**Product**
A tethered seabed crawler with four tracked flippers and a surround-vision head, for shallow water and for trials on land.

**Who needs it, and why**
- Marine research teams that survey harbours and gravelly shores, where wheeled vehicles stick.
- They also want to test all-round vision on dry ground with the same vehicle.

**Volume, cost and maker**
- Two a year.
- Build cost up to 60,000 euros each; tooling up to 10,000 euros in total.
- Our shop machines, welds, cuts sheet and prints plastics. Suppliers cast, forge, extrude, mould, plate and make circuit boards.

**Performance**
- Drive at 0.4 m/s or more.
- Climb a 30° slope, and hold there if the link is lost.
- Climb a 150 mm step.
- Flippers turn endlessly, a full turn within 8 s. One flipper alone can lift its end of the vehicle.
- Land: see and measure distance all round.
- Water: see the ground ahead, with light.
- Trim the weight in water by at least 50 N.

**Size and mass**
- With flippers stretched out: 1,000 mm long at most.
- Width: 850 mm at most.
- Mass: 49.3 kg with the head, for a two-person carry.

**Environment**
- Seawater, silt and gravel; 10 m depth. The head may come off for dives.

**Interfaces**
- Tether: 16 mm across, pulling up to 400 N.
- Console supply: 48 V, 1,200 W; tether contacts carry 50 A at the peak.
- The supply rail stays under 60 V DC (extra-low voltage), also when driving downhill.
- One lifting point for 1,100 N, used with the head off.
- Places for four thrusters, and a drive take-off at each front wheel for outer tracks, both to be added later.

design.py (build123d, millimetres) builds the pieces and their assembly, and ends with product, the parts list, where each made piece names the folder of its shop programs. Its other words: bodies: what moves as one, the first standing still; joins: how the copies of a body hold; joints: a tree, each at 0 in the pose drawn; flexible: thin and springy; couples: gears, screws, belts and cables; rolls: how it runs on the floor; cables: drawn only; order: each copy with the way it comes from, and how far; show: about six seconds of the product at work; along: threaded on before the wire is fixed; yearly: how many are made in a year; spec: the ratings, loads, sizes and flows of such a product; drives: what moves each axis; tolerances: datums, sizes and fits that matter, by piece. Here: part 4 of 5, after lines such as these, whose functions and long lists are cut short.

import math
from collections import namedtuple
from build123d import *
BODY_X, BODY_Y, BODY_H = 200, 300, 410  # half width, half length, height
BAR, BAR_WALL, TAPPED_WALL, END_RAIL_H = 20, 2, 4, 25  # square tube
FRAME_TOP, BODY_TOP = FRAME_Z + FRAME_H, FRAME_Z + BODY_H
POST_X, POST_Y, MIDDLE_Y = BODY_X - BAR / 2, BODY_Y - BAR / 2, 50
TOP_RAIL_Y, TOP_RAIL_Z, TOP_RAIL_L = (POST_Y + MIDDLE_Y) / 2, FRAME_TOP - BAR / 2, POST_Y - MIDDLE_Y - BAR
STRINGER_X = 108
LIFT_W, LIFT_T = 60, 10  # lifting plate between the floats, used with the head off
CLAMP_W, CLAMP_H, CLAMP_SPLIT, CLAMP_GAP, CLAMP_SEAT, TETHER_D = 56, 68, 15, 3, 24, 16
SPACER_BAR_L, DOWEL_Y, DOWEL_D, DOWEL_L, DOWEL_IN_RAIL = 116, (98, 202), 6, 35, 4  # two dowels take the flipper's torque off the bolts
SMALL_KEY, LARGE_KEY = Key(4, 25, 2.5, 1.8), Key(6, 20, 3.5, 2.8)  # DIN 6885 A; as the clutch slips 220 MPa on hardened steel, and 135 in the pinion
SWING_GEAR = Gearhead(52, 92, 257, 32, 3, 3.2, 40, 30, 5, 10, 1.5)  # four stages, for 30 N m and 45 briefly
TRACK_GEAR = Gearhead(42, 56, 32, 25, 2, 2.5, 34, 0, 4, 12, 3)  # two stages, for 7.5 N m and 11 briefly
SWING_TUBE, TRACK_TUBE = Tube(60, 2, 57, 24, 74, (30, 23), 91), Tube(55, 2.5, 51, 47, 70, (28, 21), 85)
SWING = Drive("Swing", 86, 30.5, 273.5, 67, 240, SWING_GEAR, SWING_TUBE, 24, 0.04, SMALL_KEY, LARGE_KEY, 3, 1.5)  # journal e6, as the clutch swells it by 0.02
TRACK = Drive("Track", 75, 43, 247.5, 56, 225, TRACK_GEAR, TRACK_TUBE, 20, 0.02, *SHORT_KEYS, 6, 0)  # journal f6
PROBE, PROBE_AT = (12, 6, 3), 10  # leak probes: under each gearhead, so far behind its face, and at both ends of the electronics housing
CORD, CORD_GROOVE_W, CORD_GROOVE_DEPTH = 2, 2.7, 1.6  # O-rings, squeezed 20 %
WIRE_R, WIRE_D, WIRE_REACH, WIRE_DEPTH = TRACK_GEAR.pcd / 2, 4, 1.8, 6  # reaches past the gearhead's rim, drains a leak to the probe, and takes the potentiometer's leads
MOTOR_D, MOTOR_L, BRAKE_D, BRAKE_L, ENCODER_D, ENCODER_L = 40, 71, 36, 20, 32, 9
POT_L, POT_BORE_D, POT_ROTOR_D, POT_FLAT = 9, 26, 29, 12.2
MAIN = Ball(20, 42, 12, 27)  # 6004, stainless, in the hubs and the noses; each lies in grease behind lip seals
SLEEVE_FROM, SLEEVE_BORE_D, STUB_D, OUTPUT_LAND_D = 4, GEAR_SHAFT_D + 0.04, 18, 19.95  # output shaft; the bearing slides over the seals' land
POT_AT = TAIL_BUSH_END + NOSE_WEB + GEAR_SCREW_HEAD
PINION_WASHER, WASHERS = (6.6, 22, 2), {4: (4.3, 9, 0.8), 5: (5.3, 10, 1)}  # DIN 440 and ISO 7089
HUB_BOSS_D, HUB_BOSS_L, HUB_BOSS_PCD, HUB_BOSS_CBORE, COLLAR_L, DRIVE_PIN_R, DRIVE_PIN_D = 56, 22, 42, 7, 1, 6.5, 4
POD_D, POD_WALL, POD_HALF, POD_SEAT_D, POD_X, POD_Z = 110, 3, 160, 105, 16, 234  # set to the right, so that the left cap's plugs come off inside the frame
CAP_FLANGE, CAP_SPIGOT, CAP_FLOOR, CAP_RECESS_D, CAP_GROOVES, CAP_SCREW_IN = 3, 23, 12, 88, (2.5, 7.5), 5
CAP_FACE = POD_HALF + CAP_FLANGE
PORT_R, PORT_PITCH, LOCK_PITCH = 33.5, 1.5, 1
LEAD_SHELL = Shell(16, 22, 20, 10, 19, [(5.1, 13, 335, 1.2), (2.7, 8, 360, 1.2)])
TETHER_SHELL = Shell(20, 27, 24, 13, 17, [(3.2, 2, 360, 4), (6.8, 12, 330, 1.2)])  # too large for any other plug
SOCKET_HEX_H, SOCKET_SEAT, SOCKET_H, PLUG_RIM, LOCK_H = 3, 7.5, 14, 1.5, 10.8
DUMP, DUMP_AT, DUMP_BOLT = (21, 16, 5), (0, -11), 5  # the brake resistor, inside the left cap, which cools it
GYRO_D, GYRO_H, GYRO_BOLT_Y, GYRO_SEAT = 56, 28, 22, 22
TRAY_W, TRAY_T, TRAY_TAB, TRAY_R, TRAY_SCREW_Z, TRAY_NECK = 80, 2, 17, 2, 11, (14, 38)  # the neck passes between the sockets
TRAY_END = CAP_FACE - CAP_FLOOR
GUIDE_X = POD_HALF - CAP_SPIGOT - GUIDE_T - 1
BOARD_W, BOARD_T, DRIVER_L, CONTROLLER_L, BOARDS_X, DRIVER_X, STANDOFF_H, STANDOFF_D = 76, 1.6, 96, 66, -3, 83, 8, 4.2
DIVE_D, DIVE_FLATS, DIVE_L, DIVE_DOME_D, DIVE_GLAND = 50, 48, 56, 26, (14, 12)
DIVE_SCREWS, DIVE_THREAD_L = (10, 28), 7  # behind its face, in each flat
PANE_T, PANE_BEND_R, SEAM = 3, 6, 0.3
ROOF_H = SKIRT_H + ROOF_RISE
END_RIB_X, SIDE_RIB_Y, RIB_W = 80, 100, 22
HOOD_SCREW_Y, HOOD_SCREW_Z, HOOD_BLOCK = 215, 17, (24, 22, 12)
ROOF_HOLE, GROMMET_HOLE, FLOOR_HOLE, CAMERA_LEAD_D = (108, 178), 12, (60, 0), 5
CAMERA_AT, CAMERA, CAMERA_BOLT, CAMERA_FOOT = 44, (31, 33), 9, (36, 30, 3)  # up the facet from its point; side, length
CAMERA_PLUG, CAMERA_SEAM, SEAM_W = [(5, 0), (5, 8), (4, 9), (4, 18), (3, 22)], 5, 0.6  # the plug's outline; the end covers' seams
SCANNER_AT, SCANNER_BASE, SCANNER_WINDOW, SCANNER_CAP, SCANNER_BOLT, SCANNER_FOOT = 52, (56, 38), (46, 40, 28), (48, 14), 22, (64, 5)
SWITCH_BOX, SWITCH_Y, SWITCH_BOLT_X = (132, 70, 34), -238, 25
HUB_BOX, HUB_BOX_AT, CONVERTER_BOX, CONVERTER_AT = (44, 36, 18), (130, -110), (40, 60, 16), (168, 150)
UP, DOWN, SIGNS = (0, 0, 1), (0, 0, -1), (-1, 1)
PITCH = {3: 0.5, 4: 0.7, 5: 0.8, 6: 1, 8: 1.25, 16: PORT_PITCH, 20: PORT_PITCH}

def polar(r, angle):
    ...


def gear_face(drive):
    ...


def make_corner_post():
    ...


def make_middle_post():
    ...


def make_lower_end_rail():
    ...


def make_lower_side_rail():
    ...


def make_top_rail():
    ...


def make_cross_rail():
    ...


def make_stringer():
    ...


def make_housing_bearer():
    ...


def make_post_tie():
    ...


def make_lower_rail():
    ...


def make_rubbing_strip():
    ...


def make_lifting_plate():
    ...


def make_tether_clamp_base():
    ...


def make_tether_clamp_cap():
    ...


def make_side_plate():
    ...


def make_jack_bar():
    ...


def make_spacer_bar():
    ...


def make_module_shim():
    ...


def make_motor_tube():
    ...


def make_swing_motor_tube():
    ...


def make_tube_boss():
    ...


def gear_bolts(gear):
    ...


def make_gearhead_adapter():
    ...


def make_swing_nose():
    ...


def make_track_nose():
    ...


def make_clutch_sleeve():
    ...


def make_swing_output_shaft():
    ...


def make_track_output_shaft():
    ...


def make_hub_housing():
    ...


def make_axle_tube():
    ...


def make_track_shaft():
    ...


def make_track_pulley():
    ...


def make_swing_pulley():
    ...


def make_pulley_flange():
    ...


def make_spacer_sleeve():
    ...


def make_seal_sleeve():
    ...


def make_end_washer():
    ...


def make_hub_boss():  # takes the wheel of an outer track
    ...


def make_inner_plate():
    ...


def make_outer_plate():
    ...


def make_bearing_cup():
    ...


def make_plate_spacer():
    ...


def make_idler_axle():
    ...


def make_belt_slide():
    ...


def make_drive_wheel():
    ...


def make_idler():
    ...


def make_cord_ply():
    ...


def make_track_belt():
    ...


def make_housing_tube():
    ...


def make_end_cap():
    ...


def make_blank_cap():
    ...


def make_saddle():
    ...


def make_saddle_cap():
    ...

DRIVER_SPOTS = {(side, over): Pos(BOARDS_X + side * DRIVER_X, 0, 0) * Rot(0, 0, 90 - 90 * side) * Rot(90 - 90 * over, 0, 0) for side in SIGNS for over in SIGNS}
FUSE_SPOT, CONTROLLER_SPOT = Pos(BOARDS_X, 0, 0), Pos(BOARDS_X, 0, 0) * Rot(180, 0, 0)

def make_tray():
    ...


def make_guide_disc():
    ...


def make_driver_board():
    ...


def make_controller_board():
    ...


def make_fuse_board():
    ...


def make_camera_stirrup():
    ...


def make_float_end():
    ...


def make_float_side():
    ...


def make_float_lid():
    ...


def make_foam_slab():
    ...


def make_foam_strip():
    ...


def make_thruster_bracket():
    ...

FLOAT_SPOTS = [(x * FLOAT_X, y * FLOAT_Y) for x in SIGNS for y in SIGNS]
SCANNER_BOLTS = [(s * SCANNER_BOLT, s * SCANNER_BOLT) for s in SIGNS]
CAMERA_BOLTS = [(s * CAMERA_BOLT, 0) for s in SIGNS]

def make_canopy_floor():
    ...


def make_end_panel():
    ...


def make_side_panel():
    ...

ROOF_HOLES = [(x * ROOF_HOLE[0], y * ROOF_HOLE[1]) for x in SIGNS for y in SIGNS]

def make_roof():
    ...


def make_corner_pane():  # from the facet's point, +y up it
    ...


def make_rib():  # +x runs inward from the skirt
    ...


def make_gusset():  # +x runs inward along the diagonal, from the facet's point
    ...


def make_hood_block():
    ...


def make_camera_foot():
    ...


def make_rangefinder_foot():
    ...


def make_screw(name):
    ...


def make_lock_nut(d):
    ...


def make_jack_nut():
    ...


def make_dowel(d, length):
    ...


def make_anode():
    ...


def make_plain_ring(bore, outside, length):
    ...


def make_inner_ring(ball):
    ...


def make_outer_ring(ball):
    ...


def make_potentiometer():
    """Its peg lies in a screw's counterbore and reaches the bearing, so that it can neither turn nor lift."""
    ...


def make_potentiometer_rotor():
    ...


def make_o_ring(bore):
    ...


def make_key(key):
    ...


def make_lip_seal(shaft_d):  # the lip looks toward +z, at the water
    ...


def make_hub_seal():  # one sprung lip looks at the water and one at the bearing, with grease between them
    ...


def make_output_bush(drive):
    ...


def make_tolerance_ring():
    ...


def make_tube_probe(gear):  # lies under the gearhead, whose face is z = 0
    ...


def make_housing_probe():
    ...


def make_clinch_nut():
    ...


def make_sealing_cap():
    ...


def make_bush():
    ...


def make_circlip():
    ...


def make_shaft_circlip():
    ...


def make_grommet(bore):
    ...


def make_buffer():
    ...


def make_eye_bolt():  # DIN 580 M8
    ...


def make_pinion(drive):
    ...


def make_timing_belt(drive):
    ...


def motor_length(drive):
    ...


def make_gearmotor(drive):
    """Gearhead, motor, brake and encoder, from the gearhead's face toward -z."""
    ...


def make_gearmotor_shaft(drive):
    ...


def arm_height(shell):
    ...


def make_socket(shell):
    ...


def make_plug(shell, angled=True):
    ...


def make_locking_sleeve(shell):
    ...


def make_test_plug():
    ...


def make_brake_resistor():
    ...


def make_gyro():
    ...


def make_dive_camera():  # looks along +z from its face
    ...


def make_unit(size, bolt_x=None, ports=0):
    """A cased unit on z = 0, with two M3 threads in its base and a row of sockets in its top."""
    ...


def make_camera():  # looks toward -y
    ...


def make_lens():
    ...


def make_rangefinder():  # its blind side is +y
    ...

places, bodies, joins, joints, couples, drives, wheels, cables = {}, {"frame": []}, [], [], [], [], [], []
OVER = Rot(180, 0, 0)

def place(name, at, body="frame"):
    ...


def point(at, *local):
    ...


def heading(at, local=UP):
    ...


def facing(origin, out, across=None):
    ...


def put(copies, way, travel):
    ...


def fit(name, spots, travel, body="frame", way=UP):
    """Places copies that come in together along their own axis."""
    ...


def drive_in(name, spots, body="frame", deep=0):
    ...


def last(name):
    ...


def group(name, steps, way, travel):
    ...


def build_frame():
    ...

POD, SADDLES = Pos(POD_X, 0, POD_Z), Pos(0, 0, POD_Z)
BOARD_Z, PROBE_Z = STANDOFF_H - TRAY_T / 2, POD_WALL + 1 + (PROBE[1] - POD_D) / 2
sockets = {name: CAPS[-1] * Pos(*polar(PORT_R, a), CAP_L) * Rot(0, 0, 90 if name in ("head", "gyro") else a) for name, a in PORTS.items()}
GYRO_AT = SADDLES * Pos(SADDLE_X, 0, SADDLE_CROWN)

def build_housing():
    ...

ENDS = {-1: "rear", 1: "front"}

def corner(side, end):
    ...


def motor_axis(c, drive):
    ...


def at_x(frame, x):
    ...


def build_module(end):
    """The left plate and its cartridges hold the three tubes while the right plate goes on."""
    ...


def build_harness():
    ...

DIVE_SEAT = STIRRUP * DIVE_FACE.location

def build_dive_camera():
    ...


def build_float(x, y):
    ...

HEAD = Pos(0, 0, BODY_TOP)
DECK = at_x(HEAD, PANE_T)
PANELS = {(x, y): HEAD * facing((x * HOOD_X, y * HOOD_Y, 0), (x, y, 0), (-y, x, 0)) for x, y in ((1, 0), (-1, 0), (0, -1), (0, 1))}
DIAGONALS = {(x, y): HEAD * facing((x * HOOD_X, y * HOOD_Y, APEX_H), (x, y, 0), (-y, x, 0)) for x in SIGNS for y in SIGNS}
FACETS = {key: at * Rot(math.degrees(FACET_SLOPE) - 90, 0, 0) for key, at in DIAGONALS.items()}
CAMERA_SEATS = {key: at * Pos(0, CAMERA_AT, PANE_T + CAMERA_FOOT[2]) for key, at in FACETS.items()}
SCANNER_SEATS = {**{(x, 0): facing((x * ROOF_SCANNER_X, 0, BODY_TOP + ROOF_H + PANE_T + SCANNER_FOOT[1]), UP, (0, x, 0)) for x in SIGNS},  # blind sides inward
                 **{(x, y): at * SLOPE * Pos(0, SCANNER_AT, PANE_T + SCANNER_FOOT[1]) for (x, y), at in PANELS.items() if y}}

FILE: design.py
def build_head():
    floor = place("Canopy floor", HEAD)
    deck = [put(floor, UP, 10), fit("Grommet", DECK * Pos(*FLOOR_HOLE, 0), 10), fit("Network switch", DECK * Pos(0, SWITCH_Y, 0), 10),
            drive_in("Switch screw", [HEAD * Pos(s * SWITCH_BOLT_X, SWITCH_Y, 0) * OVER for s in SIGNS]),
            fit("Serial hub", DECK * Pos(*HUB_BOX_AT, 0), 10), fit("Sensor converter", DECK * Pos(*CONVERTER_AT, 0), 10)]
    joins.extend([last(name), floor, "glue"] for name in ("Serial hub", "Sensor converter"))  # double-sided foam tape
    catches = [PANELS[x, 0] * Pos(s * HOOD_SCREW_Y, 0, 0) for x in SIGNS for s in SIGNS]
    blocks = [place("Hood block", at * Pos(0, PANE_T, -HOOD_BLOCK[2])) for at in catches]
    joins.extend([block, floor, "glue"] for block in blocks)
    roof = place("Roof", at_x(HEAD, ROOF_H))
    hood, panels = [put(roof, UP, 10)], {}
    for (x, y), at in PANELS.items():  # solvent cement
        ribs = [place("Rib", at * Pos(s * (SIDE_RIB_Y if x else END_RIB_X), 0, 0) * Rot(0, 90, 0)) for s in SIGNS]
        panels[x, y] = place("Side panel" if x else "End panel", at)
        hood += [put(ribs, DOWN, 10), put(panels[x, y], (x, y, 0), 10)]
        joins.extend([rib, other, "glue"] for rib in ribs for other in (roof, panels[x, y]))
    for (x, y), at in DIAGONALS.items():
        gusset, pane = place("Gusset", at * Rot(0, 90, 0)), place("Corner pane", FACETS[x, y])
        hood += [put(gusset, DOWN, 10), put(pane, heading(FACETS[x, y]), 10)]
        joins.extend([[gusset, roof, "glue"], [pane, gusset, "glue"], [panels[x, 0], panels[0, y], "glue"]])  # the open seams are filled with cement too
    hood.append(fit("Roof grommet", [HEAD * Pos(*at, ROOF_H + PANE_T) for at in ROOF_HOLES], 10))
    for seat in CAMERA_SEATS.values():
        hood += [fit("Camera foot", at_x(seat, -CAMERA_FOOT[2]), 10), fit("Camera", seat, 10), drive_in("Camera screw", [seat * Pos(*at, -CAMERA_FOOT[2] - PANE_T) * OVER for at in CAMERA_BOLTS]),
                 fit("Fisheye lens", seat * Pos(0, -CAMERA[1] / 2, CAMERA[0] / 2) * Rot(90, 0, 0), 10)]
    for seat in SCANNER_SEATS.values():
        hood += [fit("Rangefinder foot", at_x(seat, -SCANNER_FOOT[1]), 10), fit("Rangefinder", seat, 10),
                 drive_in("Rangefinder screw", [seat * Pos(*at, -SCANNER_FOOT[1] - PANE_T) * OVER for at in SCANNER_BOLTS])]
    return [*group("canopy deck", [*deck, put(blocks, UP, 10)], UP, 15), drive_in("Floor screw", [DECK * Pos(*at, 0) for at in FLOAT_SPOTS]), *group("hood", hood, UP, 60),
            *[drive_in("Hood screw", [at * Pos(0, HOOD_SCREW_Z, PANE_T) for at in pair]) for pair in (catches[:2], catches[2:])]]


order = [*build_frame(), *build_module(-1), *build_module(1), *build_housing(), *build_dive_camera(), *build_harness(), *[step for x in SIGNS for y in SIGNS for step in build_float(x, y)], *build_head()]

# ---------------------------------------------------------------- cables
# Supply: 48 V, 25 A steady and 46 A with every motor at its limit, from the console's isolated supply.
#   The controller caps the total at 25 A until the console proves good for more.
#   48 V rail: tether, 2 x 6 mm2 -> tether socket -> XT60 plug on the fuse board
#     -> a 20 A fuse for each of the four driver boards (2 x 1.5 mm2 and XT30 plugs, for 15 A), a 5 A fuse for the controller board, and a 2 A fuse for the dive camera.
#   On the controller board, each behind a fuse of its own:
#     12 V and 3.3 V, 0.5 A: regulators for its logic and the gyro.
#     Brake chopper: above 52 V it switches the 27 ohm resistor on, which gives 100 W to the left cap; 30 degrees downhill returns 85 W.
#     48 V head feed, 1.3 A: resettable fuse -> switch -> head socket. It is off until the console asks for it; for a dive the blanking plug shuts that socket.
#   12 V head rail, 5 A: sensor converter -> network switch and cameras (green lead), serial hub (red lead) and rangefinders.
#   12 V, 5 V and 3.3 V, 0.5 A: regulators on each driver board, for gates, encoders, potentiometers and logic.
# Stop button, on the console: one contact opens the 48 V contactor, the other a 7 mA loop through the tether to the controller's optocoupler.
#   Without that current a gate pulls the enable line down: the bridges stop and the brakes hold, even while the motors feed the rail on a descent.
# Motors, 3.2 A rated; the drivers limit the swing motors to 3.5 A and the track motors to 7.5 A, which take two contacts a pole:
#   bridges A and B of the driver for their tube (upper boards swing, lower boards track)
#   -> bulkhead socket -> tube lead, 0.75 mm2 -> tube socket -> coiled lead -> the plug in the motor's encoder.
# Brakes, one on each motor, 48 V 0.1 A: a 0.5 A fuse and the brake switch on each driver, through the same lead; without power or the enable line they hold.
# Encoders, potentiometers and the tubes' leak probes: the driver's sensor inputs, through the shielded pairs of the same lead.
#   Of its 21 contacts a swing lead takes 19 (motors 4, brakes 2, encoders 4 and 2, wipers 4 and 2, probes 1), and a track lead 17.
#   A potentiometer has no end stop, and its two wipers give the pinion's angle all round. The driver stores the whole turns, which the brake keeps while the power is off;
#   if they are lost, the flipper is lowered at low current until it meets the floor, which tells the turn.
# Gyro: the controller's serial port, through the gyro lead. The housing's two leak probes: the controller's leak input. A wet probe raises the console's alarm.
# Link: RS-485 in the tether -> controller -> CAN and the enable line, which also falls when the link is lost.
# The controller's plugs can't be swapped: supply JST VH 2, head XH 2, resistor XH 3, bus XH 4 (four alike), gyro XH 5, link PH 4, leak probes PH 2.
# Cameras and rangefinders: network switch -> head lead -> two of the tether's four Ethernet pairs.
# Dive camera and its lamp, 48 V 0.25 A: fuse board (JST PH 3) and the tether's other two Ethernet pairs -> six more contacts of the gyro's socket
#   -> the gyro's wet-mate plug -> a moulded fork in that lead -> the camera's gland. It works with the head on or off; the console switches and dims the lamp over Ethernet.
BLACK_LEAD, WHITE_LEAD, RED_LEAD, GREY_LEAD = "black rubber", "white plastic", "red plastic", "grey plastic"
LEAD_D, LEAD_X, UNDER_TUBE_Z, OVER_TUBE_Z = 8, POD_X - CAP_FACE - arm_height(LEAD_SHELL), 165, 300
TETHER_Z, SPLICE_Y = FRAME_TOP + CLAMP_SPLIT + CLAMP_GAP / 2, -255
DECK_Z = BODY_TOP + PANE_T
TERMINAL_H, POWER_PLUG, MOTOR_PLUGS, BRAKE_PLUG, SENSOR_PLUG, BUS_PLUG = 9, (-41.6, 7), [(-26, -31.6), (8, -31.6)], (43, -8), (43, 13.5), (26, 33.4)  # on a driver board
CONTROLLER_PLUGS = {"supply": (-27, -14), "head": (-27.5, -25.5), "resistor": (11.8, -33), "link": (-27, 15), "leak": (-26, 0), "gyro": (27, 17),
                    "bus": [(x, y) for x in (19.5, 27.5) for y in (-23, -9.3)]}
FUSE_PLUGS = {"inlet": (0, 0), "controller": (-27, 0), "camera": (27, 0), **{(side, over): (26 * side, -16 * side * over) for side, over in DRIVER_SPOTS}}


def lead(d, finish, *stops):
    """A stop is a point, or a point with the way that the cable runs there."""
    points = [Vector(*(s[0] if len(s) == 2 else s)) for s in stops]
    through = []
    for k, (stop, at) in enumerate(zip(stops, points)):
        chords = [(b - a).normalized() for a, b in zip(points[max(k - 1, 0):k + 1], points[max(k, 1):k + 2])]
        way = Vector(*stop[1]) if len(stop) == 2 else sum(chords, Vector())
        through.append(["frame", [round(v, 1) + 0 for v in at], [round(v, 3) + 0 for v in way.normalized()]])
    cables.append({"d": d, "finish": finish, "through": through})


def stop(at, local, way):
    return point(at, *local), heading(at, way)


def plugged(name, sense, beyond=0):
    """The end of a plug's arm, or a point in line with it; sense is 1 where the lead leaves it."""
    shell = TETHER_SHELL if name == "tether" else LEAD_SHELL
    return stop(sockets[name], (shell.arm_l + beyond, 0, arm_height(shell)), (sense, 0, 0))


def behind(name):
    return stop(sockets[name], (0, 0, -CAP_FLOOR), DOWN)


def coil(at, wide, high, first, last, pitch, shrink=0):
    """Spare length: turns in the plane of at, from angle to angle, which advance along its z and close in."""
    stops = []
    for angle in range(first, last + 1, 45) if last > first else range(first, last - 1, -45):
        turns, (u, v), sense = abs(angle - first) / 360, polar(1, angle), math.copysign(1, last - first)
        a, b = wide - 2 * shrink * turns, high - shrink * turns
        stops.append(stop(at, (a * u, b * v, pitch * turns), (-sense * a * v, sense * b * u, pitch / math.tau)))
    return stops

def lay_harness():
    lead(TETHER_D, "#26282c rubber", ((0, SPLICE_Y, TETHER_Z), (0, -1, 0)), ((0, -BODY_Y, TETHER_Z), (0, -1, 0)), ((26, -358, 350), (0.5, -0.25, -0.85)), (62, -352, 295), (102, -338, 238), (141, -326, 156),
         (156, -326, 95), (166, -352, 30), ((178, -425, TETHER_D / 2), (0.1, -1, 0)))
    lead(12, BLACK_LEAD, ((0, SPLICE_Y, TETHER_Z), (0, 1, 0)), (-18, -190, 368), (-80, -140, 328), (-138, -95, 322), ((-164, -42, 329), (-0.15, 1, 0)), plugged("tether", -1))
    eye = FRAME_TOP + LIFT_T + 18  # the tether's aramid strength member leaves the joint, and is spliced into the eye bolt
    lead(3, "#c9b458 plastic", ((0, SPLICE_Y, TETHER_Z + 5), (0, 1, 0)), ((0, -60, eye), (0, 1, 0)), ((9.5, -18, eye), (0, 1, 0)), ((0, -8.3, eye), (-1, 0, 0)), ((-9.5, -18, eye), (0, -1, 0)), ((-2, -58, eye), (0, -1, 0)))
    upright = Rot(90, 0, 0)
    lead(LEAD_D, BLACK_LEAD, plugged("rear track tube", 1), (-85, -180, 222), (-119, -225, 238), *coil(Pos(-40, -246, 231) * upright, 82, 50, 225, 1350, 7.5, 3.5), (15, -264, 186), (48, -225, 168),
         (0, -185, 168), (-120, -175, 168), ((LEAD_X, -118, UNDER_TUBE_Z), (0, 1, 0)), (LEAD_X, -80, 190), plugged("rear track", -1))
    lead(LEAD_D, BLACK_LEAD, plugged("rear swing tube", 1), (75, -150, 305), (135, -195, 275), *coil(Pos(103, -206, 224) * upright, 70, 48, 0, -1260, -9, 2.5), (22, -180, 272), (-60, -176, 292),
         (-130, -160, OVER_TUBE_Z), ((LEAD_X, -110, OVER_TUBE_Z), (-0.1, 1, -0.25)), plugged("rear swing", -1))
    lead(LEAD_D, BLACK_LEAD, plugged("front swing tube", 1), (-110, 128, 308), (-158, 100, 298), plugged("front swing", -1))
    lead(LEAD_D, BLACK_LEAD, plugged("front track tube", 1), (-105, 178, 192), (-154, 160, 172), ((LEAD_X, 118, UNDER_TUBE_Z), (0, -1, 0)), (LEAD_X, 80, 190), plugged("front track", -1))
    fork = (-80, -12, 330), (1, 0, 0)
    lead(7, BLACK_LEAD, plugged("gyro", 1), plugged("gyro", 1, 62), (-142, -14, 314), fork)
    lead(6, BLACK_LEAD, fork, ((-25, MIDDLE_Y, FRAME_TOP - BAR - 4), (0, 1, 0)), (-15, 130, 385), (-3, 185, 440), stop(DIVE_SEAT, (0, 0, -DIVE_L - DIVE_GLAND[1]), UP))
    lead(5, BLACK_LEAD, fork, ((STRINGER_X, 18, 329), (1, 0.15, 0)), (158, 22, 334), ((173, -3, 350), (0, -1, 0)),
         ((168, -23, 330), (-0.2, 0, -1)), stop(GYRO_AT, (*polar(GYRO_D / 2, -25), GYRO_H / 2), (*polar(-1, -25), 0)))
    lead(2.5, BLACK_LEAD, *coil(Pos(-CLAMP_W / 2 - 5, -POST_Y, TOP_RAIL_Z) * Rot(0, 90, 0), 16, 16, 0, 360, 0))  # a cable tie round the rail
    lead(7, BLACK_LEAD, plugged("head", 1), plugged("head", 1, 75), (-152, 12, 370), (-90, 5, 445), (25, 0, 485), ((*FLOOR_HOLE, BODY_TOP - 15), UP), ((*FLOOR_HOLE, DECK_Z + 10), UP), (85, 35, 622), (135, 110, 622),
         ((CONVERTER_AT[0] - 7, CONVERTER_AT[1], DECK_Z + CONVERTER_BOX[2]), (0.2, 0.3, -1)))
    for x, loop in ((-70, [(-277, 194), (-269, 205), (-250, 199), (-239, 184), (-247, 176), (-267, 183)]), (103, [(-213, 181), (-170, 166), (-124, 172), (-103, 181), (-94, 202), (-103, 223), (-124, 230.6), (-146, 224), (-180, 200)])):
        lead(1.5, BLACK_LEAD, *[((x, *at), (0, after[0] - before[0], after[1] - before[1])) for before, at, after in zip(loop[-1:] + loop, loop + loop[:1], loop[1:] + loop[:2])])  # ties the spare length
    for x in (-41, -35):  # the pale cord, hitched round the lower rails
        lead(5, "#c9c6bc plastic", ((x, -304, 93), (0, 1, 0)), ((x, -268, 130), UP), ((x, -269, 164), UP), ((x, -POST_Y, 184), (0, -1, 0)), ((x + 2, -310, 163), (0.2, 0, -1)), (x + 22, -318, 125), (x + 40, -322, 85),
             (x + 46, -328, 25), ((x + 50, -360, 2.5), (0.2, -1, 0)))


def port(size, centre, count, k):
    """The k-th socket in the top of a unit on the canopy's floor."""
    return centre[0] + (k - (count - 1) / 2) * size[0] / (count + 1), centre[1], DECK_Z + size[2] - 4


def slack(x, y, first, sense):
    """A loose turn on the canopy's floor: with it the hood lifts far enough for a hand to reach the plugs."""
    return coil(Pos(x, y, DECK_Z + 10), 42, 42, first, first + sense * 360, -6)


def lay_head():
    roof_z, switch = BODY_TOP + ROOF_H + PANE_T, [port(SWITCH_BOX, (0, SWITCH_Y), 6, k) for k in range(6)]
    hub, converter = [port(HUB_BOX, HUB_BOX_AT, 2, k) for k in range(2)], port(CONVERTER_BOX, CONVERTER_AT, 2, 1)
    for k, ((x, y), seat) in enumerate(CAMERA_SEATS.items()):
        hole = x * ROOF_HOLE[0], y * ROOF_HOLE[1]
        lead(CAMERA_LEAD_D, BLACK_LEAD, stop(seat, (0, CAMERA[1] / 2 + CAMERA_PLUG[-1][1], CAMERA[0] / 2), (0, 1, 0)), ((hole[0] + x * 22, hole[1] + y * 28, roof_z + 24), (-x * 0.6, -y * 0.8, 0.1)), ((*hole, roof_z + 1), DOWN), ((*hole, roof_z - 6), DOWN))
        way = ([(x * 98, -160, 650), *slack(x * 45, -115, 90 - 90 * x, x), (x * 80, -75, 590), (x * 45, -110, 630), (x * 30, -200, 640)] if y < 0 else
               [(x * 104, 172, 650), *slack(x * 58, 110, 90 - 90 * x, -x), (x * 85, 65, 600), (x * 55, 0, 680), (x * 35, -170, 680)])
        lead(4, WHITE_LEAD, ((*hole, roof_z - 6), DOWN), *way, (switch[(0, 1, 4, 3)[k]], DOWN))
    for (x, y), seat in SCANNER_SEATS.items():
        way = {(0, -1): [(-5, -200, 650), *slack(30, -30, 180, -1), (5, 15, 595), (85, -50, 630)], (0, 1): [(35, 228, 635), *slack(0, 195, 0, -1), (55, 130, 595), (80, 40, 600), (105, -60, 615)],
               (-1, 0): [(-125, -25, 635), *slack(-85, 0, 270, 1), (-20, -55, 600), (60, -85, 630)],
               (1, 0): [(146, -14, 668), *coil(Pos(176, -35, 610) * Rot(0, 90, 0), 40, 50, 225, 900, -6, 4), (148, -85, 628)]}[x, y]
        lead(4, "#3a3b3e plastic", stop(seat, (0, 0, 0), DOWN), stop(seat, (0, 0, -14), DOWN), *way, (hub[0], DOWN))
    lead(4, WHITE_LEAD, (port(CONVERTER_BOX, CONVERTER_AT, 2, 0), UP), (140, 110, 608), (100, -20, 572), (76, -170, 600), *coil(Pos(8, -240, 620) * Rot(20, 0, 0), 62, 38, 0, -1260, 4.5, 1), ((-26, -225, 638), (1, 0, -0.3)), (switch[2], DOWN))
    lead(4, "#e0703c plastic", (hub[1], UP), (150, -135, 615), *coil(facing((160, -195, 616), (0.87, -0.5, 0), (0.5, 0.87, 0)), 54, 47, -45, -900, -4.5, 1), (110, -245, 650), (70, -240, 635), (switch[5], DOWN))
    lead(3, RED_LEAD, ((CONVERTER_AT[0] - 14, CONVERTER_AT[1] - CONVERTER_BOX[1] / 2, DECK_Z + 6), (0, -1, 0)), ((HUB_BOX_AT[0] + 16, HUB_BOX_AT[1] + HUB_BOX[1] / 2, DECK_Z + 6), (0, -1, 0)))
    lead(3, "#2f8f78 plastic", (converter, UP), (166, 125, 606), (166, 95, 603), *coil(Pos(172, 48, 628) * Rot(0, 90, 0), 24, 42, 0, -1080, -3.5, 1), (158, -20, 590), (112, -62, 568), (85, -150, 568), ((SWITCH_BOX[0] / 2 - 10, SWITCH_Y + SWITCH_BOX[1] / 2, DECK_Z + 12), (0, -1, 0)))


def lay_tube(end, drive):
    """Each motor's lead lies in three turns, so that its cartridge can be drawn out and unplugged."""
    tube, encoder = f"{ENDS[end]} {drive.name.lower()} tube", gear_face(drive) - motor_length(drive) + ENCODER_L / 2
    for c in (corner(side, end) for side in SIGNS):
        axis = motor_axis(c, drive)
        middle, turns = facing(axis.position, heading(axis), heading(sockets[tube])), []
        for angle in range(0, 3 * 360 + 1, 45):
            (u, v), r = polar(1, angle + 28), min(14 + angle / 90, ENCODER_D / 2 + 2)
            turns.append(stop(middle, (r * u, r * v, encoder * angle / 1080), (-r * v, r * u, encoder / 3 / math.tau if angle else 0)))
        lead(4, RED_LEAD, behind(tube), *turns)
        face, back, outer = at_x(axis, gear_face(drive)), ENCODER_L - motor_length(drive), drive.gear.d / 2 + 0.8
        sensed = [drive.wire + 2.2 * s for s in SIGNS] if drive is SWING else []
        through = [((WIRE_R, 0, POT_AT), DOWN), ((WIRE_R + 0.8, 0, WIRE_DEPTH + 1.5), DOWN), (((WIRE_R + outer) / 2, 0, WIRE_DEPTH / 2), (1, 0, 0)), ((outer, 0, -1), DOWN)]
        ways = {270: [(((drive.gear.d + drive.gear.probe_t) / 2, 0, -PROBE_AT - PROBE[0] / 2), DOWN)], **{angle: through for angle in sensed}}
        for angle, way in ways.items():  # the leak probe's pair, and the potentiometer's supply and wipers
            side = face * Rot(0, 0, angle)
            lead(1.2, GREY_LEAD, *[stop(side, *at) for at in (*way, ((outer, 0, back + 2), DOWN), ((ENCODER_D / 2, 0, back - 5), (-1, 0, 0)))])


def lay_housing():
    def terminal(board, spot, sense):
        return stop(POD * board, (*spot, BOARD_Z + BOARD_T + TERMINAL_H), (0, 0, sense))

    def pod(x, y, z):
        return POD_X + x, y, POD_Z + z

    def run(y, z, first, last):
        return [(pod(x, y, z), (last - first, 0, 0)) for x in (first, last)]

    def drop(board, spot, way=1):
        """Comes along the housing, and bends down into a plug."""
        (x, y, z), _ = goal = terminal(board, spot, -1)
        return ((x - 16 * way, 0.85 * y, z + math.copysign(17, z - POD_Z)), (way, 0, 0)), goal

    def round_tray(x, flank, over):
        """From that side of the tray to the other."""
        return pod(x, flank * 32, over * 29), (pod(x, flank * (TRAY_W / 2 + 5), 0), (0, 0, -over)), pod(x, flank * 32, -over * 29)

    def controller(name, way=1):
        return drop(CONTROLLER_SPOT, CONTROLLER_PLUGS[name], way)

    neck = TRAY_NECK[0] / 2 + 2 - TRAY_END
    for s, finish in zip(SIGNS, (BLACK_LEAD, RED_LEAD)):
        y = s * TETHER_SHELL.contacts[0][0]
        lead(4.5, finish, (pod(-TRAY_END, y, PORT_R), (1, 0, 0)), *run(y, 46, -115, -22), terminal(FUSE_SPOT, (0, y), -1))
    lead(2, GREY_LEAD, behind("tether"), pod(neck, -12, 26), (pod(neck, -24, 0), DOWN), pod(neck, -10, -28), *run(-6, -44, -120, -70), *controller("link"))
    lead(2, GREY_LEAD, behind("tether"), pod(neck, 12, 26), (pod(neck, 24, 0), DOWN), pod(neck, 19, -21), (behind("head")[0], (-1, 0, 0)))
    lead(2, RED_LEAD, behind("head"), *run(12, -43, -120, -75), *controller("head"))
    lead(2, GREY_LEAD, behind("gyro"), *run(-12, -43, -120, -20), *controller("gyro"))
    lead(2, GREY_LEAD, behind("tether"), pod(neck - 3, -12, 26), (pod(neck - 3, -24, 0), DOWN), pod(neck - 3, -19, -21), (behind("gyro")[0], (-1, 0, 0)))
    lead(2, RED_LEAD, behind("gyro"), *run(-16, -44, -120, -30), *round_tray(10, -1, -1), terminal(FUSE_SPOT, FUSE_PLUGS["camera"], -1))
    lead(2, RED_LEAD, (pod(DUMP[2] - TRAY_END, DUMP[0] / 2 - 2, DUMP_AT[1]), (1, 0, 0)), (pod(neck + 3, 5, -24), DOWN), *run(6, -44, -120, -45), *controller("resistor"))
    for way, x in ((1, CAP_SPIGOT - POD_HALF), (-1, GUIDE_X)):
        lead(1.2, GREY_LEAD, *run(0, PROBE_Z, x + way * PROBE[2], CONTROLLER_PLUGS["leak"][0] - 55 * way), *controller("leak", way))
    lead(3, RED_LEAD, terminal(FUSE_SPOT, FUSE_PLUGS["controller"], 1), *round_tray(-16, 1, 1), terminal(CONTROLLER_SPOT, CONTROLLER_PLUGS["supply"], -1))
    for k, ((side, over), board) in enumerate(DRIVER_SPOTS.items()):
        flank = -side * over  # where its motor plugs lie, and the end that it drives
        socket = behind(f"{ENDS[flank]} {'swing' if over > 0 else 'track'}")[0], (1, 0, 0.4 if over > 0 else -1.2)  # single cores, which leave their solder cups aslant
        loom = run(flank * 22, over * 40, -116, 15)
        if side > 0:
            lead(7, BLACK_LEAD, socket, *loom)
        for d, finish, spot in (*[(3, RED_LEAD, spot) for spot in MOTOR_PLUGS], (2, GREY_LEAD, SENSOR_PLUG), (2, GREY_LEAD, BRAKE_PLUG)):
            near = [point(POD * board, spot[0] + 4, spot[1] - 10, 31), terminal(board, spot, -1)]
            lead(d, finish, loom[1] if side > 0 else socket, *(drop(board, spot) if side > 0 or spot in MOTOR_PLUGS else near))
        tap, feed = terminal(FUSE_SPOT, FUSE_PLUGS[side, over], 1), terminal(board, POWER_PLUG, -1)
        top = (Vector(*tap[0]) + Vector(*feed[0])) / 2 + Vector(0, 0, 17)
        lead(4, RED_LEAD, tap, *([tuple(top)] if over > 0 else round_tray(BOARDS_X + side * 32, side, 1)), feed)
        way = round_tray(side * 20 + 22, -flank, -1) if over > 0 else [pod(side * 22 + 22, -flank * 6, -37)]
        lead(2, GREY_LEAD, terminal(CONTROLLER_SPOT, CONTROLLER_PLUGS["bus"][k], 1), *way, *drop(board, BUS_PLUG, side))


lay_harness()
lay_head()
lay_housing()
for end in SIGNS:
    lay_tube(end, SWING)
    lay_tube(end, TRACK)


def copies(name, piece):
    return [at * piece for at in places[name]]


def screws(name):
    return copies(name, make_screw(name))


def made(folder, material, finish):
    return {"folder": folder, "material": material, "finish": finish}


def standard(name, material=None):
    return {"bought": name, "material": material or STAINLESS, "finish": STEEL}


def unit(name, material, finish, grams, threads=None):
    return {"bought": name, "material": material, "finish": finish, "grams": grams, **({"threads": threads} if threads else {})}


def thread(male, d, start, end, pitch=None):
    return {"male": male, "d": d, "pitch": pitch or PITCH[d], "from": list(start), "to": list(end)}


def port_thread(shell):
    return thread(True, shell.port, (0, 0, 0), (0, 0, -CAP_FLOOR))


def lock_thread(male, shell):
    return thread(male, shell.lock, (0, 0, SOCKET_HEX_H), (0, 0, SOCKET_SEAT if male else SOCKET_SEAT + PLUG_RIM), LOCK_PITCH)


def base_threads(x, depth=7):
    return [thread(False, 3, (s * x, 0, 0), (s * x, 0, depth)) for s in SIGNS]


def c_mount(male, start, end):  # 1 inch, 32 threads
    return {"male": male, "d": 25.4, "pitch": 0.794, "from": list(start), "to": list(end)}


TIGHT_SEAT = [0, 0.011]  # from size up to the top of k5: the inner ring turns under the pull of the belt


def held(*bands):
    """Diameters that are held closer than their process does by itself: radius, place along the axis, band and roughness."""
    return {"general": "ISO 2768-mK", "features": [{"at": [0, round(r, 3), round(z, 1)], "size": band, "ra": ra} for r, z, band, ra in bands]}


def swung(front, rear):
    """Flipper angles outward from upright, as joint values."""
    return {f"{c.name} swing": round(c.end * (c.tilt - (front if c.end > 0 else rear)), 1) for c in (corner(x, y) for x in SIGNS for y in SIGNS)}


ALUMINIUM, SHEET, STAINLESS, ACETAL, ACRYLIC, RUBBER = "aluminium 6061-T6", "aluminium 5052-H32", "stainless steel 316", "acetal (POM)", "acrylic", "rubber CR"
HARD_STAINLESS = "stainless steel 420"  # hardened; the track shafts are hard-chromed against the sea
AGED_STAINLESS = "stainless steel 17-4PH"  # bar bought in condition H1150: the clutch's ring presses on a thin wall
PALE, BLACK, GREY, WHITE, STEEL = "#c9ced2 anodised aluminium", "black anodised", "dark grey anodised", "white paint", "stainless steel"
SWING_MOTOR = f"brushed DC motor, 40 mm, 48 V 150 W, with planetary gearhead {SWING_GEAR.d} mm, {SWING_GEAR.ratio}:1 for 30 N m, 45 N m briefly, encoder and power-off brake 0.12 N m"
TRACK_MOTOR = f"brushed DC motor, 40 mm, 48 V 150 W, with planetary gearhead {TRACK_GEAR.ratio}:1 for 7.5 N m, 11 N m briefly, encoder and power-off brake 0.12 N m"
POTENTIOMETER = f"hollow-shaft potentiometer, endless, two wipers for 360 degrees, 10k, 38 x 9, bore {POT_BORE_D} with a flat"
CABLE_PLUG, TETHER_PLUG, BLANKING_PLUG = (f"wet-mate {kind}, keyed, with locking sleeve M{shell.lock} x {LOCK_PITCH}" for kind, shell in (
    ("cable plug, angled, moulded on its lead", LEAD_SHELL), ("power plug, angled, moulded on its lead", TETHER_SHELL), ("blanking plug", LEAD_SHELL)))
SWING_THREADS, TRACK_THREADS = ([thread(False, gear.thread, (*at, 0), (*at, -gear.thread_l)) for at in gear_bolts(gear)] for gear in (SWING_GEAR, TRACK_GEAR))
DIVE_THREADS = [thread(False, 4, (s * DIVE_FLATS / 2, 0, -back), (s * (DIVE_FLATS / 2 - DIVE_THREAD_L), 0, -back)) for s in SIGNS for back in DIVE_SCREWS]

if __name__ == "__main__":
    assembly = Compound(children=[
        *copies("Corner post", make_corner_post()),  # Corner post
        *copies("Middle post", make_middle_post()),  # Middle post
        *copies("Lower end rail", make_lower_end_rail()),  # Lower end rail
        *copies("Lower side rail", make_lower_side_rail()),  # Lower side rail
        *copies("Housing bearer", make_housing_bearer()),  # Housing bearer
        *copies("Top rail", make_top_rail()),  # Top rail
        *copies("Cross rail", make_cross_rail()),  # Cross rail
        *copies("Stringer", make_stringer()),  # Stringer
        *copies("Post tie", make_post_tie()),  # Post tie
        *copies("Lower rail", make_lower_rail()),  # Lower rail
        *copies("Rubbing strip", make_rubbing_strip()),  # Rubbing strip
        *copies("Lifting plate", make_lifting_plate()),  # Lifting plate
        *copies("Tether clamp base", make_tether_clamp_base()),  # Tether clamp base
        *copies("Tether clamp cap", make_tether_clamp_cap()),  # Tether clamp cap
        *copies("Side plate", make_side_plate()),  # Side plate
        *copies("Jack bar", make_jack_bar()),  # Jack bar
        *copies("Spacer bar", make_spacer_bar()),  # Spacer bar
        *copies("Module shim", make_module_shim()),  # Module shim
        *copies("Motor tube", make_motor_tube()),  # Motor tube
        *copies("Tube boss", make_tube_boss()),  # Tube boss
        *copies("Swing nose", make_swing_nose()),  # Swing nose
        *copies("Track nose", make_track_nose()),  # Track nose
        *copies("Swing output shaft", make_swing_output_shaft()),  # Swing output shaft
        *copies("Track output shaft", make_track_output_shaft()),  # Track output shaft
        *copies("Clutch sleeve", make_clutch_sleeve()),  # Clutch sleeve
        *copies("Hub housing", make_hub_housing()),  # Hub housing
        *copies("Axle tube", make_axle_tube()),  # Axle tube
        *copies("Track shaft", make_track_shaft()),  # Track shaft
        *copies("Track pulley", make_track_pulley()),  # Track pulley
        *copies("Swing pulley", make_swing_pulley()),  # Swing pulley
        *copies("Pulley flange", make_pulley_flange()),  # Pulley flange
        *copies("Spacer sleeve", make_spacer_sleeve()),  # Spacer sleeve
        *copies("Seal sleeve", make_seal_sleeve()),  # Seal sleeve
        *copies("End washer", make_end_washer()),  # End washer
        *copies("Hub boss", make_hub_boss()),  # Hub boss
        *copies("Inner plate", make_inner_plate()),  # Inner plate
        *copies("Outer plate", make_outer_plate()),  # Outer plate
        *copies("Bearing cup", make_bearing_cup()),  # Bearing cup
        *copies("Plate spacer", make_plate_spacer()),  # Plate spacer
        *copies("Idler axle", make_idler_axle()),  # Idler axle
        *copies("Belt slide", make_belt_slide()),  # Belt slide
        *copies("Drive wheel", make_drive_wheel()),  # Drive wheel
        *copies("Idler", make_idler()),  # Idler
        *copies("Track belt", make_track_belt()),  # Track belt
        *copies("Housing tube", make_housing_tube()),  # Housing tube
        *copies("End cap", make_end_cap()),  # End cap
        *copies("Blank cap", make_blank_cap()),  # Blank cap
        *copies("Saddle", make_saddle()),  # Saddle
        *copies("Saddle cap", make_saddle_cap()),  # Saddle cap
        *copies("Tray", make_tray()),  # Tray
        *copies("Guide disc", make_guide_disc()),  # Guide disc
        *copies("Driver board", make_driver_board()),  # Driver board
        *copies("Controller board", make_controller_board()),  # Controller board
        *copies("Fuse board", make_fuse_board()),  # Fuse board
        *copies("Float end", make_float_end()),  # Float end
        *copies("Float side", make_float_side()),  # Float side
        *copies("Float lid", make_float_lid()),  # Float lid
        *copies("Foam slab", make_foam_slab()),  # Foam slab
        *copies("Foam strip", make_foam_strip()),  # Foam strip
        *copies("Thruster bracket", make_thruster_bracket()),  # Thruster bracket
        *copies("Canopy floor", make_canopy_floor()),  # Canopy floor
        *copies("End panel", make_end_panel()),  # End panel
        *copies("Side panel", make_side_panel()),  # Side panel
        *copies("Roof", make_roof()),  # Roof
        *copies("Corner pane", make_corner_pane()),  # Corner pane
        *copies("Rib", make_rib()),  # Rib
        *copies("Gusset", make_gusset()),  # Gusset
        *copies("Hood block", make_hood_block()),  # Hood block
        *copies("Camera foot", make_camera_foot()),  # Camera foot
        *copies("Rangefinder foot", make_rangefinder_foot()),  # Rangefinder foot
        *copies("Swing motor tube", make_swing_motor_tube()),  # Swing motor tube
        *copies("Gearhead adapter", make_gearhead_adapter()),  # Gearhead adapter
        *copies("Camera stirrup", make_camera_stirrup()),  # Camera stirrup
        *copies("Swing gearmotor", make_gearmotor(SWING)),  # Swing gearmotor
        *copies("Swing gearmotor shaft", make_gearmotor_shaft(SWING)),  # Swing gearmotor shaft
        *copies("Track gearmotor", make_gearmotor(TRACK)),  # Track gearmotor
        *copies("Track gearmotor shaft", make_gearmotor_shaft(TRACK)),  # Track gearmotor shaft
        *copies("Potentiometer", make_potentiometer()),  # Potentiometer
        *copies("Potentiometer rotor", make_potentiometer_rotor()),  # Potentiometer rotor
        *copies("Main bearing inner ring", make_inner_ring(MAIN)),  # Main bearing inner ring
        *copies("Main bearing outer ring", make_outer_ring(MAIN)),  # Main bearing outer ring
        *copies("Output bearing inner ring", make_inner_ring(MAIN)),  # Output bearing inner ring
        *copies("Output bearing outer ring", make_outer_ring(MAIN)),  # Output bearing outer ring
        *copies("Output bush", make_output_bush(TRACK)),  # Output bush
        *copies("Swing bush", make_output_bush(SWING)),  # Swing bush
        *copies("Tolerance ring", make_tolerance_ring()),  # Tolerance ring
        *copies("Tube leak probe", make_tube_probe(TRACK_GEAR)),  # Tube leak probe
        *copies("Swing leak probe", make_tube_probe(SWING_GEAR)),  # Swing leak probe
        *copies("Housing leak probe", make_housing_probe()),  # Housing leak probe
        *copies("Lip seal", make_lip_seal(OUTPUT_LAND_D)),  # Lip seal
        *copies("Hub seal", make_hub_seal()),  # Hub seal
        *copies("Sealing cap", make_sealing_cap()),  # Sealing cap
        *copies("Nose O-ring", make_o_ring(TRACK_TUBE.seat_d - 2 * CORD)),  # Nose O-ring
        *copies("Swing nose O-ring", make_o_ring(SWING_TUBE.seat_d - 2 * CORD)),  # Swing nose O-ring
        *copies("Cap O-ring", make_o_ring(POD_SEAT_D - 2 * CORD)),  # Cap O-ring
        *copies("Small key", make_key(SMALL_KEY)),  # Small key
        *copies("Large key", make_key(LARGE_KEY)),  # Large key
        *copies("Track gear key", make_key(TRACK.gear_key)),  # Track gear key
        *copies("Track pinion key", make_key(TRACK.pinion_key)),  # Track pinion key
        *copies("Pinion", make_pinion(SWING)),  # Pinion
        *copies("Track pinion", make_pinion(TRACK)),  # Track pinion
        *copies("Pinion washer", make_plain_ring(*PINION_WASHER)),  # Pinion washer
        *copies("Hub washer", make_plain_ring(*WASHERS[5])),  # Hub washer
        *copies("Nose washer", make_plain_ring(*WASHERS[5])),  # Nose washer
        *copies("Float shim", make_plain_ring(*WASHERS[4])),  # Float shim
        *copies("Swing timing belt", make_timing_belt(SWING)),  # Swing timing belt
        *copies("Track timing belt", make_timing_belt(TRACK)),  # Track timing belt
        *copies("Cord ply", make_cord_ply()),  # Cord ply
        *copies("Circlip", make_circlip()),  # Circlip
        *copies("Shaft circlip", make_shaft_circlip()),  # Shaft circlip
        *copies("Idler bush", make_bush()),  # Idler bush
        *copies("Drive pin", make_dowel(DRIVE_PIN_D, 10)),  # Drive pin
        *copies("Module dowel", make_dowel(DOWEL_D, DOWEL_L)),  # Module dowel
        *copies("Anode", make_anode()),  # Anode
        *copies("Jack nut", make_jack_nut()),  # Jack nut
        *copies("Rail nut", make_lock_nut(6)),  # Rail nut
        *copies("Strip nut", make_lock_nut(8)),  # Strip nut
        *copies("Rubber buffer", make_buffer()),  # Rubber buffer
        *copies("Eye bolt", make_eye_bolt()),  # Eye bolt
        *copies("Bulkhead socket", make_socket(LEAD_SHELL)),  # Bulkhead socket
        *copies("Cable plug", make_plug(LEAD_SHELL)),  # Cable plug
        *copies("Locking sleeve", make_locking_sleeve(LEAD_SHELL)),  # Locking sleeve
        *copies("Tether socket", make_socket(TETHER_SHELL)),  # Tether socket
        *copies("Tether plug", make_plug(TETHER_SHELL)),  # Tether plug
        *copies("Tether locking sleeve", make_locking_sleeve(TETHER_SHELL)),  # Tether locking sleeve
        *copies("Parking socket", make_socket(LEAD_SHELL)),  # Parking socket
        *copies("Blanking plug", make_plug(LEAD_SHELL, angled=False)),  # Blanking plug
        *copies("Blanking plug sleeve", make_locking_sleeve(LEAD_SHELL)),  # Blanking plug sleeve
        *copies("Test plug", make_test_plug()),  # Test plug
        *copies("Board standoff", make_plain_ring(3, STANDOFF_D, STANDOFF_H)),  # Board standoff
        *copies("Guide nut", make_clinch_nut()),  # Guide nut
        *copies("Brake resistor", make_brake_resistor()),  # Brake resistor
        *copies("Gyro", make_gyro()),  # Gyro
        *copies("Dive camera", make_dive_camera()),  # Dive camera
        *copies("Grommet", make_grommet(8)),  # Grommet
        *copies("Roof grommet", make_grommet(CAMERA_LEAD_D)),  # Roof grommet
        *copies("Network switch", make_unit(SWITCH_BOX, SWITCH_BOLT_X, 6)),  # Network switch
        *copies("Serial hub", make_unit(HUB_BOX, ports=2)),  # Serial hub
        *copies("Sensor converter", make_unit(CONVERTER_BOX, ports=2)),  # Sensor converter
        *copies("Camera", make_camera()),  # Camera
        *copies("Fisheye lens", make_lens()),  # Fisheye lens
        *copies("Rangefinder", make_rangefinder()),  # Rangefinder
        *screws("Tie screw"),  # Tie screw
        *screws("Rail bolt"),  # Rail bolt
        *screws("Strip screw"),  # Strip screw
        *screws("Buffer screw"),  # Buffer screw
        *screws("Lifting plate screw"),  # Lifting plate screw
        *screws("Tether clamp screw"),  # Tether clamp screw
        *screws("Module bolt"),  # Module bolt

        *screws("Tube set screw"),  # Tube set screw
        *screws("Nose screw"),  # Nose screw
        *screws("Gearhead screw"),  # Gearhead screw
        *screws("Pinion screw, thread lock"),  # Pinion screw, thread lock
        *screws("Jack screw"),  # Jack screw
        *screws("Jack bar screw"),  # Jack bar screw
        *screws("Axle tube screw"),  # Axle tube screw
        *screws("Anode screw"),  # Anode screw
        *screws("Resistor screw"),  # Resistor screw
        *screws("Hub bolt"),  # Hub bolt
        *screws("Shaft end screw, thread lock"),  # Shaft end screw, thread lock
        *screws("Hub boss screw, thread lock"),  # Hub boss screw, thread lock
        *screws("Swing pulley screw, thread lock"),  # Swing pulley screw, thread lock
        *screws("Spacer screw, thread lock"),  # Spacer screw, thread lock
        *screws("Axle screw, thread lock"),  # Axle screw, thread lock
        *screws("Cup screw, thread lock"),  # Cup screw, thread lock
        *screws("Cap screw"),  # Cap screw
        *screws("Tray screw"),  # Tray screw
        *screws("Board screw"),  # Board screw
        *screws("Saddle bolt"),  # Saddle bolt
        *screws("Gyro screw"),  # Gyro screw
        *screws("Lid screw"),  # Lid screw
        *screws("Foam bolt"),  # Foam bolt
        *screws("Float screw"),  # Float screw
        *screws("Bracket screw"),  # Bracket screw
        *screws("Floor screw"),  # Floor screw
        *screws("Hood screw"),  # Hood screw
        *screws("Camera screw"),  # Camera screw
        *screws("Rangefinder screw"),  # Rangefinder screw
        *screws("Switch screw"),  # Switch screw
        *screws("Bearer bolt, thread lock"),  # Bearer bolt, thread lock
        *screws("Saddle screw"),  # Saddle screw
        *screws("Guide screw"),  # Guide screw
        *screws("Flange screw, thread lock"),  # Flange screw, thread lock
        *screws("Swing gearhead screw"),  # Swing gearhead screw
        *screws("Adapter screw"),  # Adapter screw
        *screws("Stirrup screw, thread lock"),  # Stirrup screw, thread lock
    ])

product = {
    "name": "Tethered seabed crawler robot with four tracked flippers and surround vision",
    "yearly": 2,
    "pieces": {
        "Corner post": made("corner_post", ALUMINIUM, PALE),
        "Middle post": made("middle_post", ALUMINIUM, PALE),
        "Lower end rail": made("lower_end_rail", ALUMINIUM, PALE),
        "Lower side rail": made("lower_side_rail", ALUMINIUM, PALE),
        "Housing bearer": made("housing_bearer", ALUMINIUM, BLACK),
        "Top rail": made("top_rail", ALUMINIUM, PALE),
        "Cross rail": made("cross_rail", ALUMINIUM, PALE),
        "Stringer": made("stringer", ALUMINIUM, PALE),
        "Post tie": made("post_tie", SHEET, BLACK),
        "Lower rail": made("lower_rail", ALUMINIUM, BLACK),
        "Rubbing strip": made("rubbing_strip", ACETAL, "black plastic"),
        "Lifting plate": made("lifting_plate", ALUMINIUM, PALE),
        "Tether clamp base": made("tether_clamp_base", ACETAL, "black plastic"),
        "Tether clamp cap": made("tether_clamp_cap", ACETAL, "black plastic"),
        "Side plate": made("side_plate", ALUMINIUM, BLACK),
        "Jack bar": made("jack_bar", ALUMINIUM, BLACK),
        "Spacer bar": made("spacer_bar", ALUMINIUM, PALE),
        "Module shim": made("module_shim", SHEET, PALE),
        "Motor tube": made("motor_tube", ALUMINIUM, PALE),
        "Tube boss": made("tube_boss", ALUMINIUM, PALE),
        "Swing nose": made("swing_nose", ALUMINIUM, BLACK),
        "Track nose": made("track_nose", ALUMINIUM, BLACK),
        "Swing output shaft": made("swing_output_shaft", AGED_STAINLESS, STEEL),
        "Track output shaft": made("track_output_shaft", STAINLESS, STEEL),
        "Clutch sleeve": made("clutch_sleeve", HARD_STAINLESS, STEEL),
        "Hub housing": made("hub_housing", ALUMINIUM, BLACK),
        "Axle tube": made("axle_tube", ALUMINIUM, BLACK),
        "Track shaft": made("track_shaft", HARD_STAINLESS, STEEL),
        "Track pulley": made("track_pulley", ALUMINIUM, GREY),
        "Swing pulley": made("swing_pulley", ALUMINIUM, PALE),
        "Pulley flange": made("pulley_flange", SHEET, PALE),
        "Spacer sleeve": made("spacer_sleeve", STAINLESS, STEEL),
        "Seal sleeve": made("seal_sleeve", STAINLESS, STEEL),
        "End washer": made("end_washer", ALUMINIUM, BLACK),
        "Hub boss": made("hub_boss", ALUMINIUM, PALE),
        "Inner plate": made("inner_plate", ALUMINIUM, BLACK),
        "Outer plate": made("outer_plate", ALUMINIUM, BLACK),
        "Bearing cup": made("bearing_cup", ALUMINIUM, BLACK),
        "Plate spacer": made("plate_spacer", ALUMINIUM, BLACK),
        "Idler axle": made("idler_axle", STAINLESS, STEEL),
        "Belt slide": made("belt_slide", "HDPE", "black plastic"),
        "Drive wheel": made("drive_wheel", ALUMINIUM, BLACK),
        "Idler": made("idler", ACETAL, "black plastic"),
        "Track belt": made("track_belt", RUBBER, "black rubber"),
        "Housing tube": made("housing_tube", ALUMINIUM, PALE),
        "End cap": made("end_cap", ALUMINIUM, PALE),
        "Blank cap": made("blank_cap", ALUMINIUM, PALE),
        "Saddle": made("saddle", ACETAL, "white plastic"),
        "Saddle cap": made("saddle_cap", ACETAL, "white plastic"),
        "Tray": made("tray", SHEET, "aluminium"),
        "Guide disc": made("guide_disc", "ABS", "black plastic"),
        "Driver board": made("driver_board", "FR4", "green plastic"),
        "Controller board": made("controller_board", "FR4", "green plastic"),
        "Fuse board": made("fuse_board", "FR4", "green plastic"),
        "Float end": made("float_end", SHEET, WHITE),
        "Float side": made("float_side", SHEET, WHITE),
        "Float lid": made("float_lid", "HDPE", "white plastic"),
        "Foam slab": made("foam_slab", "foam", "#d9c98f plastic"),
        "Foam strip": made("foam_strip", SHEET, PALE),
        "Thruster bracket": made("thruster_bracket", ALUMINIUM, WHITE),
        "Canopy floor": made("canopy_floor", ACRYLIC, "clear"),
        "End panel": made("end_panel", ACRYLIC, "clear"),
        "Side panel": made("side_panel", ACRYLIC, "clear"),
        "Roof": made("roof", ACRYLIC, "clear"),
        "Corner pane": made("corner_pane", ACRYLIC, "clear"),
        "Rib": made("rib", ACRYLIC, "clear"),
        "Gusset": made("gusset", ACRYLIC, "clear"),
        "Hood block": made("hood_block", ACRYLIC, "clear"),
        "Camera foot": made("camera_foot", SHEET, PALE),
        "Rangefinder foot": made("rangefinder_foot", SHEET, BLACK),
        "Swing motor tube": made("swing_motor_tube", ALUMINIUM, PALE),
        "Gearhead adapter": made("gearhead_adapter", ALUMINIUM, PALE),
        "Camera stirrup": made("camera_stirrup", SHEET, BLACK),
        "Swing gearmotor": unit(SWING_MOTOR, "steel", "dark grey paint", 1430, SWING_THREADS),
        "Swing gearmotor shaft": unit(SWING_MOTOR, "steel", "bright steel", 45),
        "Track gearmotor": unit(TRACK_MOTOR, "steel", "dark grey paint", 870, TRACK_THREADS),
        "Track gearmotor shaft": unit(TRACK_MOTOR, "steel", "bright steel", 45),
        "Potentiometer": unit(POTENTIOMETER, "PBT", "blue plastic", 10),
        "Potentiometer rotor": unit(POTENTIOMETER, "acetal", "white plastic", 2),
        "Main bearing inner ring": standard("BEARING 6004", HARD_STAINLESS),
        "Main bearing outer ring": standard("BEARING 6004", HARD_STAINLESS),
        "Output bearing inner ring": standard("BEARING 6004", HARD_STAINLESS),
        "Output bearing outer ring": standard("BEARING 6004", HARD_STAINLESS),
        "Output bush": unit("wrapped composite bush 20 x 23 x 15", "steel", "bright steel", 11),
        "Swing bush": unit("wrapped composite bush 24 x 27 x 15", "steel", "bright steel", 13),
        "Tolerance ring": {**unit("tolerance ring 19 x 21 x 22, waved spring strip 0.4, graded to slip at 36 to 42 N m", "stainless spring steel 301", STEEL, 4.5), "flexible": True},
        "Tube leak probe": unit("leak probe, sponge tip with two leads, 12 x 6 x 3, self-adhesive, for a 42 mm round", "PVC", "blue plastic", 0.5),
        "Swing leak probe": unit("leak probe, foil tip with two leads, 12 x 6 x 1.5, self-adhesive, for a 52 mm round", "PVC", "blue plastic", 0.5),
        "Housing leak probe": unit("leak probe, sponge tip with two leads, 12 x 6 x 3, self-adhesive", "PVC", "blue plastic", 0.5),
        "Lip seal": unit("rotary shaft seal 20 x 42 x 7, type A, nbr, pressure lip for 3 bar, stainless spring", "rubber NBR", "black rubber", 13),
        "Hub seal": unit("rotary shaft seal 26 x 42 x 7, type DC with two sprung lips, nbr, for 3 bar, stainless springs", "rubber NBR", "black rubber", 11),
        "Sealing cap": unit("bore sealing cap 45 x 7, nbr on a steel cup", "rubber NBR", "black rubber", 13),
        "Nose O-ring": {"bought": "ORING 47x2", "material": "rubber NBR"},
        "Swing nose O-ring": {"bought": "ORING 53x2", "material": "rubber NBR"},
        "Cap O-ring": {"bought": "ORING 101x2", "material": "rubber NBR"},
        "Small key": unit("parallel key DIN6885 A 4 x 4 x 25, hardened", "alloy steel 42CrMo4", "bright steel", 3),
        "Large key": unit("parallel key DIN6885 A 6 x 6 x 20, stainless", STAINLESS, STEEL, 5.3),
        "Track gear key": unit("parallel key DIN6885 A 4 x 4 x 16, hardened", "alloy steel 42CrMo4", "bright steel", 1.9),
        "Track pinion key": unit("parallel key DIN6885 A 6 x 6 x 16, stainless", STAINLESS, STEEL, 4.2),
        "Pinion": unit("timing pulley HTD 8M, 20 teeth, flanged, 20 mm belt, bore 18, keyway, hard anodised", "aluminium 7075-T6", "aluminium", 95),
        "Track pinion": unit("timing pulley HTD 8M, 20 teeth, flanged, 20 mm belt, bore 18, keyway, recess 6 deep, hard anodised", "aluminium 7075-T6", "aluminium", 90),
        "Pinion washer": unit("large washer DIN 440 M6, 22 x 2, stainless", STAINLESS, STEEL, 5.4),
        "Hub washer": standard("ISO7089 M5"),
        "Nose washer": standard("ISO7089 M5"),
        "Float shim": standard("ISO7089 M4"),
        "Swing timing belt": {**unit("timing belt HTD 8M, 8 mm pitch, 20 wide, endless, 688 long, 86 teeth, high-torque grade with hard teeth and carbon cords, for 2000 N", "rubber", "black rubber", 66), "flexible": True},
        "Track timing belt": {**unit("timing belt HTD 8M, 8 mm pitch, 20 wide, endless, 600 long, 75 teeth", "rubber", "black rubber", 57), "flexible": True},
        "Cord ply": {**unit("endless ply of rubberised aramid cords, 52 wide, 731.5 long, breaks at 20 kN", "aramid", "#c9b458 plastic", 38), "flexible": True},
        "Circlip": {**unit("bore circlip DIN 472 42 x 1.75, groove 44.5 x 1.85, stainless", "stainless spring steel 301", STEEL, 5.4), "flexible": True},
        "Shaft circlip": {**unit("shaft circlip DIN 471 20 x 1.2, groove 19 x 1.3, stainless", "stainless spring steel 301", STEEL, 1.3), "flexible": True},
        "Idler bush": unit("flanged plain bush 16 x 18 x 12, flange 24, plastic", "filled pa6 with solid lubricant", "dark grey plastic", 1.2),
        "Drive pin": unit("dowel pin ISO 8734 4 x 10, hardened stainless", HARD_STAINLESS, STEEL, 1),
        "Module dowel": standard(f"ISO2338 {DOWEL_D}x{DOWEL_L}"),
        "Anode": unit("zinc anode, disc 28 x 10, screw hole M5", "zinc", "zinc", 39),
        "Jack nut": standard("ISO4035 M5"),
        "Rail nut": standard("ISO7040 M6"),
        "Strip nut": standard("ISO7040 M8"),
        "Rubber buffer": unit("rubber buffer 42 x 10 with a moulded-in washer, screw hole M6", "rubber EPDM", "black rubber", 16),
        "Eye bolt": unit("eye bolt DIN580 M8, 140 kg, stainless A4", STAINLESS, STEEL, 47, [thread(True, 8, (0, 0, -13), (0, 0, 0))]),
        "Bulkhead socket": unit("wet-mate bulkhead socket M16 x 1.5 with O-ring, 21 contacts of 5 A, 300 V", STAINLESS, STEEL, 33, [port_thread(LEAD_SHELL), lock_thread(True, LEAD_SHELL)]),
        "Cable plug": unit(CABLE_PLUG, "rubber CR", "black rubber", 12),
        "Locking sleeve": unit(CABLE_PLUG, ACETAL, "black plastic", 2, [lock_thread(False, LEAD_SHELL)]),
        "Tether socket": unit("wet-mate bulkhead socket M20 x 1.5 with O-ring, 2 contacts of 50 A and 12 of 5 A, 300 V", STAINLESS, STEEL, 55, [port_thread(TETHER_SHELL), lock_thread(True, TETHER_SHELL)]),
        "Tether plug": unit(TETHER_PLUG, "rubber CR", "black rubber", 20),
        "Tether locking sleeve": unit(TETHER_PLUG, ACETAL, "black plastic", 3, [lock_thread(False, TETHER_SHELL)]),
        "Parking socket": unit("dummy socket M16 x 1.5 without contacts, to stow a plug", ACETAL, "black plastic", 7, [port_thread(LEAD_SHELL), lock_thread(True, LEAD_SHELL)]),
        "Blanking plug": unit(BLANKING_PLUG, "rubber CR", "black rubber", 6),
        "Blanking plug sleeve": unit(BLANKING_PLUG, ACETAL, "black plastic", 2, [lock_thread(False, LEAD_SHELL)]),
        "Test plug": unit("vacuum test and vent plug M16 x 1.5 with O-ring", ALUMINIUM, BLACK, 13, [port_thread(LEAD_SHELL)]),
        "Board standoff": standard("STANDOFF M3x8"),
        "Guide nut": standard("CLINCH M3"),
        "Brake resistor": unit("thick-film power resistor TO-247, 27 ohm, 100 W on a heat sink, insulated", "ceramic", "black plastic", 4),
        "Gyro": unit("sealed gyro attitude sensor, 12 V 1 W, serial", "aluminium 6061-T6", "white paint", 110),
        "Dive camera": unit("underwater camera, sealed for 100 m, dome port for 120 degrees, with dimmable LED ring of 800 lm, Ethernet, 48 V 12 W, moulded lead", ALUMINIUM, BLACK, 180, DIVE_THREADS),
        "Grommet": {**unit("rubber grommet for a 12 mm hole, 12 x 8, 3 mm panel", "rubber EPDM", "black rubber", 1), "flexible": True},
        "Roof grommet": {**unit("slit rubber grommet for a 12 mm hole, 12 x 5, 3 mm panel", "rubber EPDM", "black rubber", 1), "flexible": True},
        "Network switch": unit("Ethernet switch, 6 ports, 12 V 5 W", "steel", "#d5dae2 paint", 260, base_threads(SWITCH_BOLT_X)),
        "Serial hub": unit("serial to Ethernet hub for four rangefinders, 12 V 2 W", "ABS", "white plastic", 35),
        "Sensor converter": unit("DC-DC converter for the sensors, 48 V to 12 V, 60 W", "aluminium", "black plastic", 80),
        "Camera": unit("machine-vision camera, C mount, Ethernet, 12 V 2.5 W", "aluminium", "#b9bdc2 paint", 60, [*base_threads(CAMERA_BOLT, 6), c_mount(False, (0, -CAMERA[1] / 2, CAMERA[0] / 2), (0, 4 - CAMERA[1] / 2, CAMERA[0] / 2))]),
        "Fisheye lens": unit("fisheye lens, 185 degrees, C mount", "aluminium", "black paint", 135, [c_mount(True, (0, 0, 0), (0, 0, -4))]),
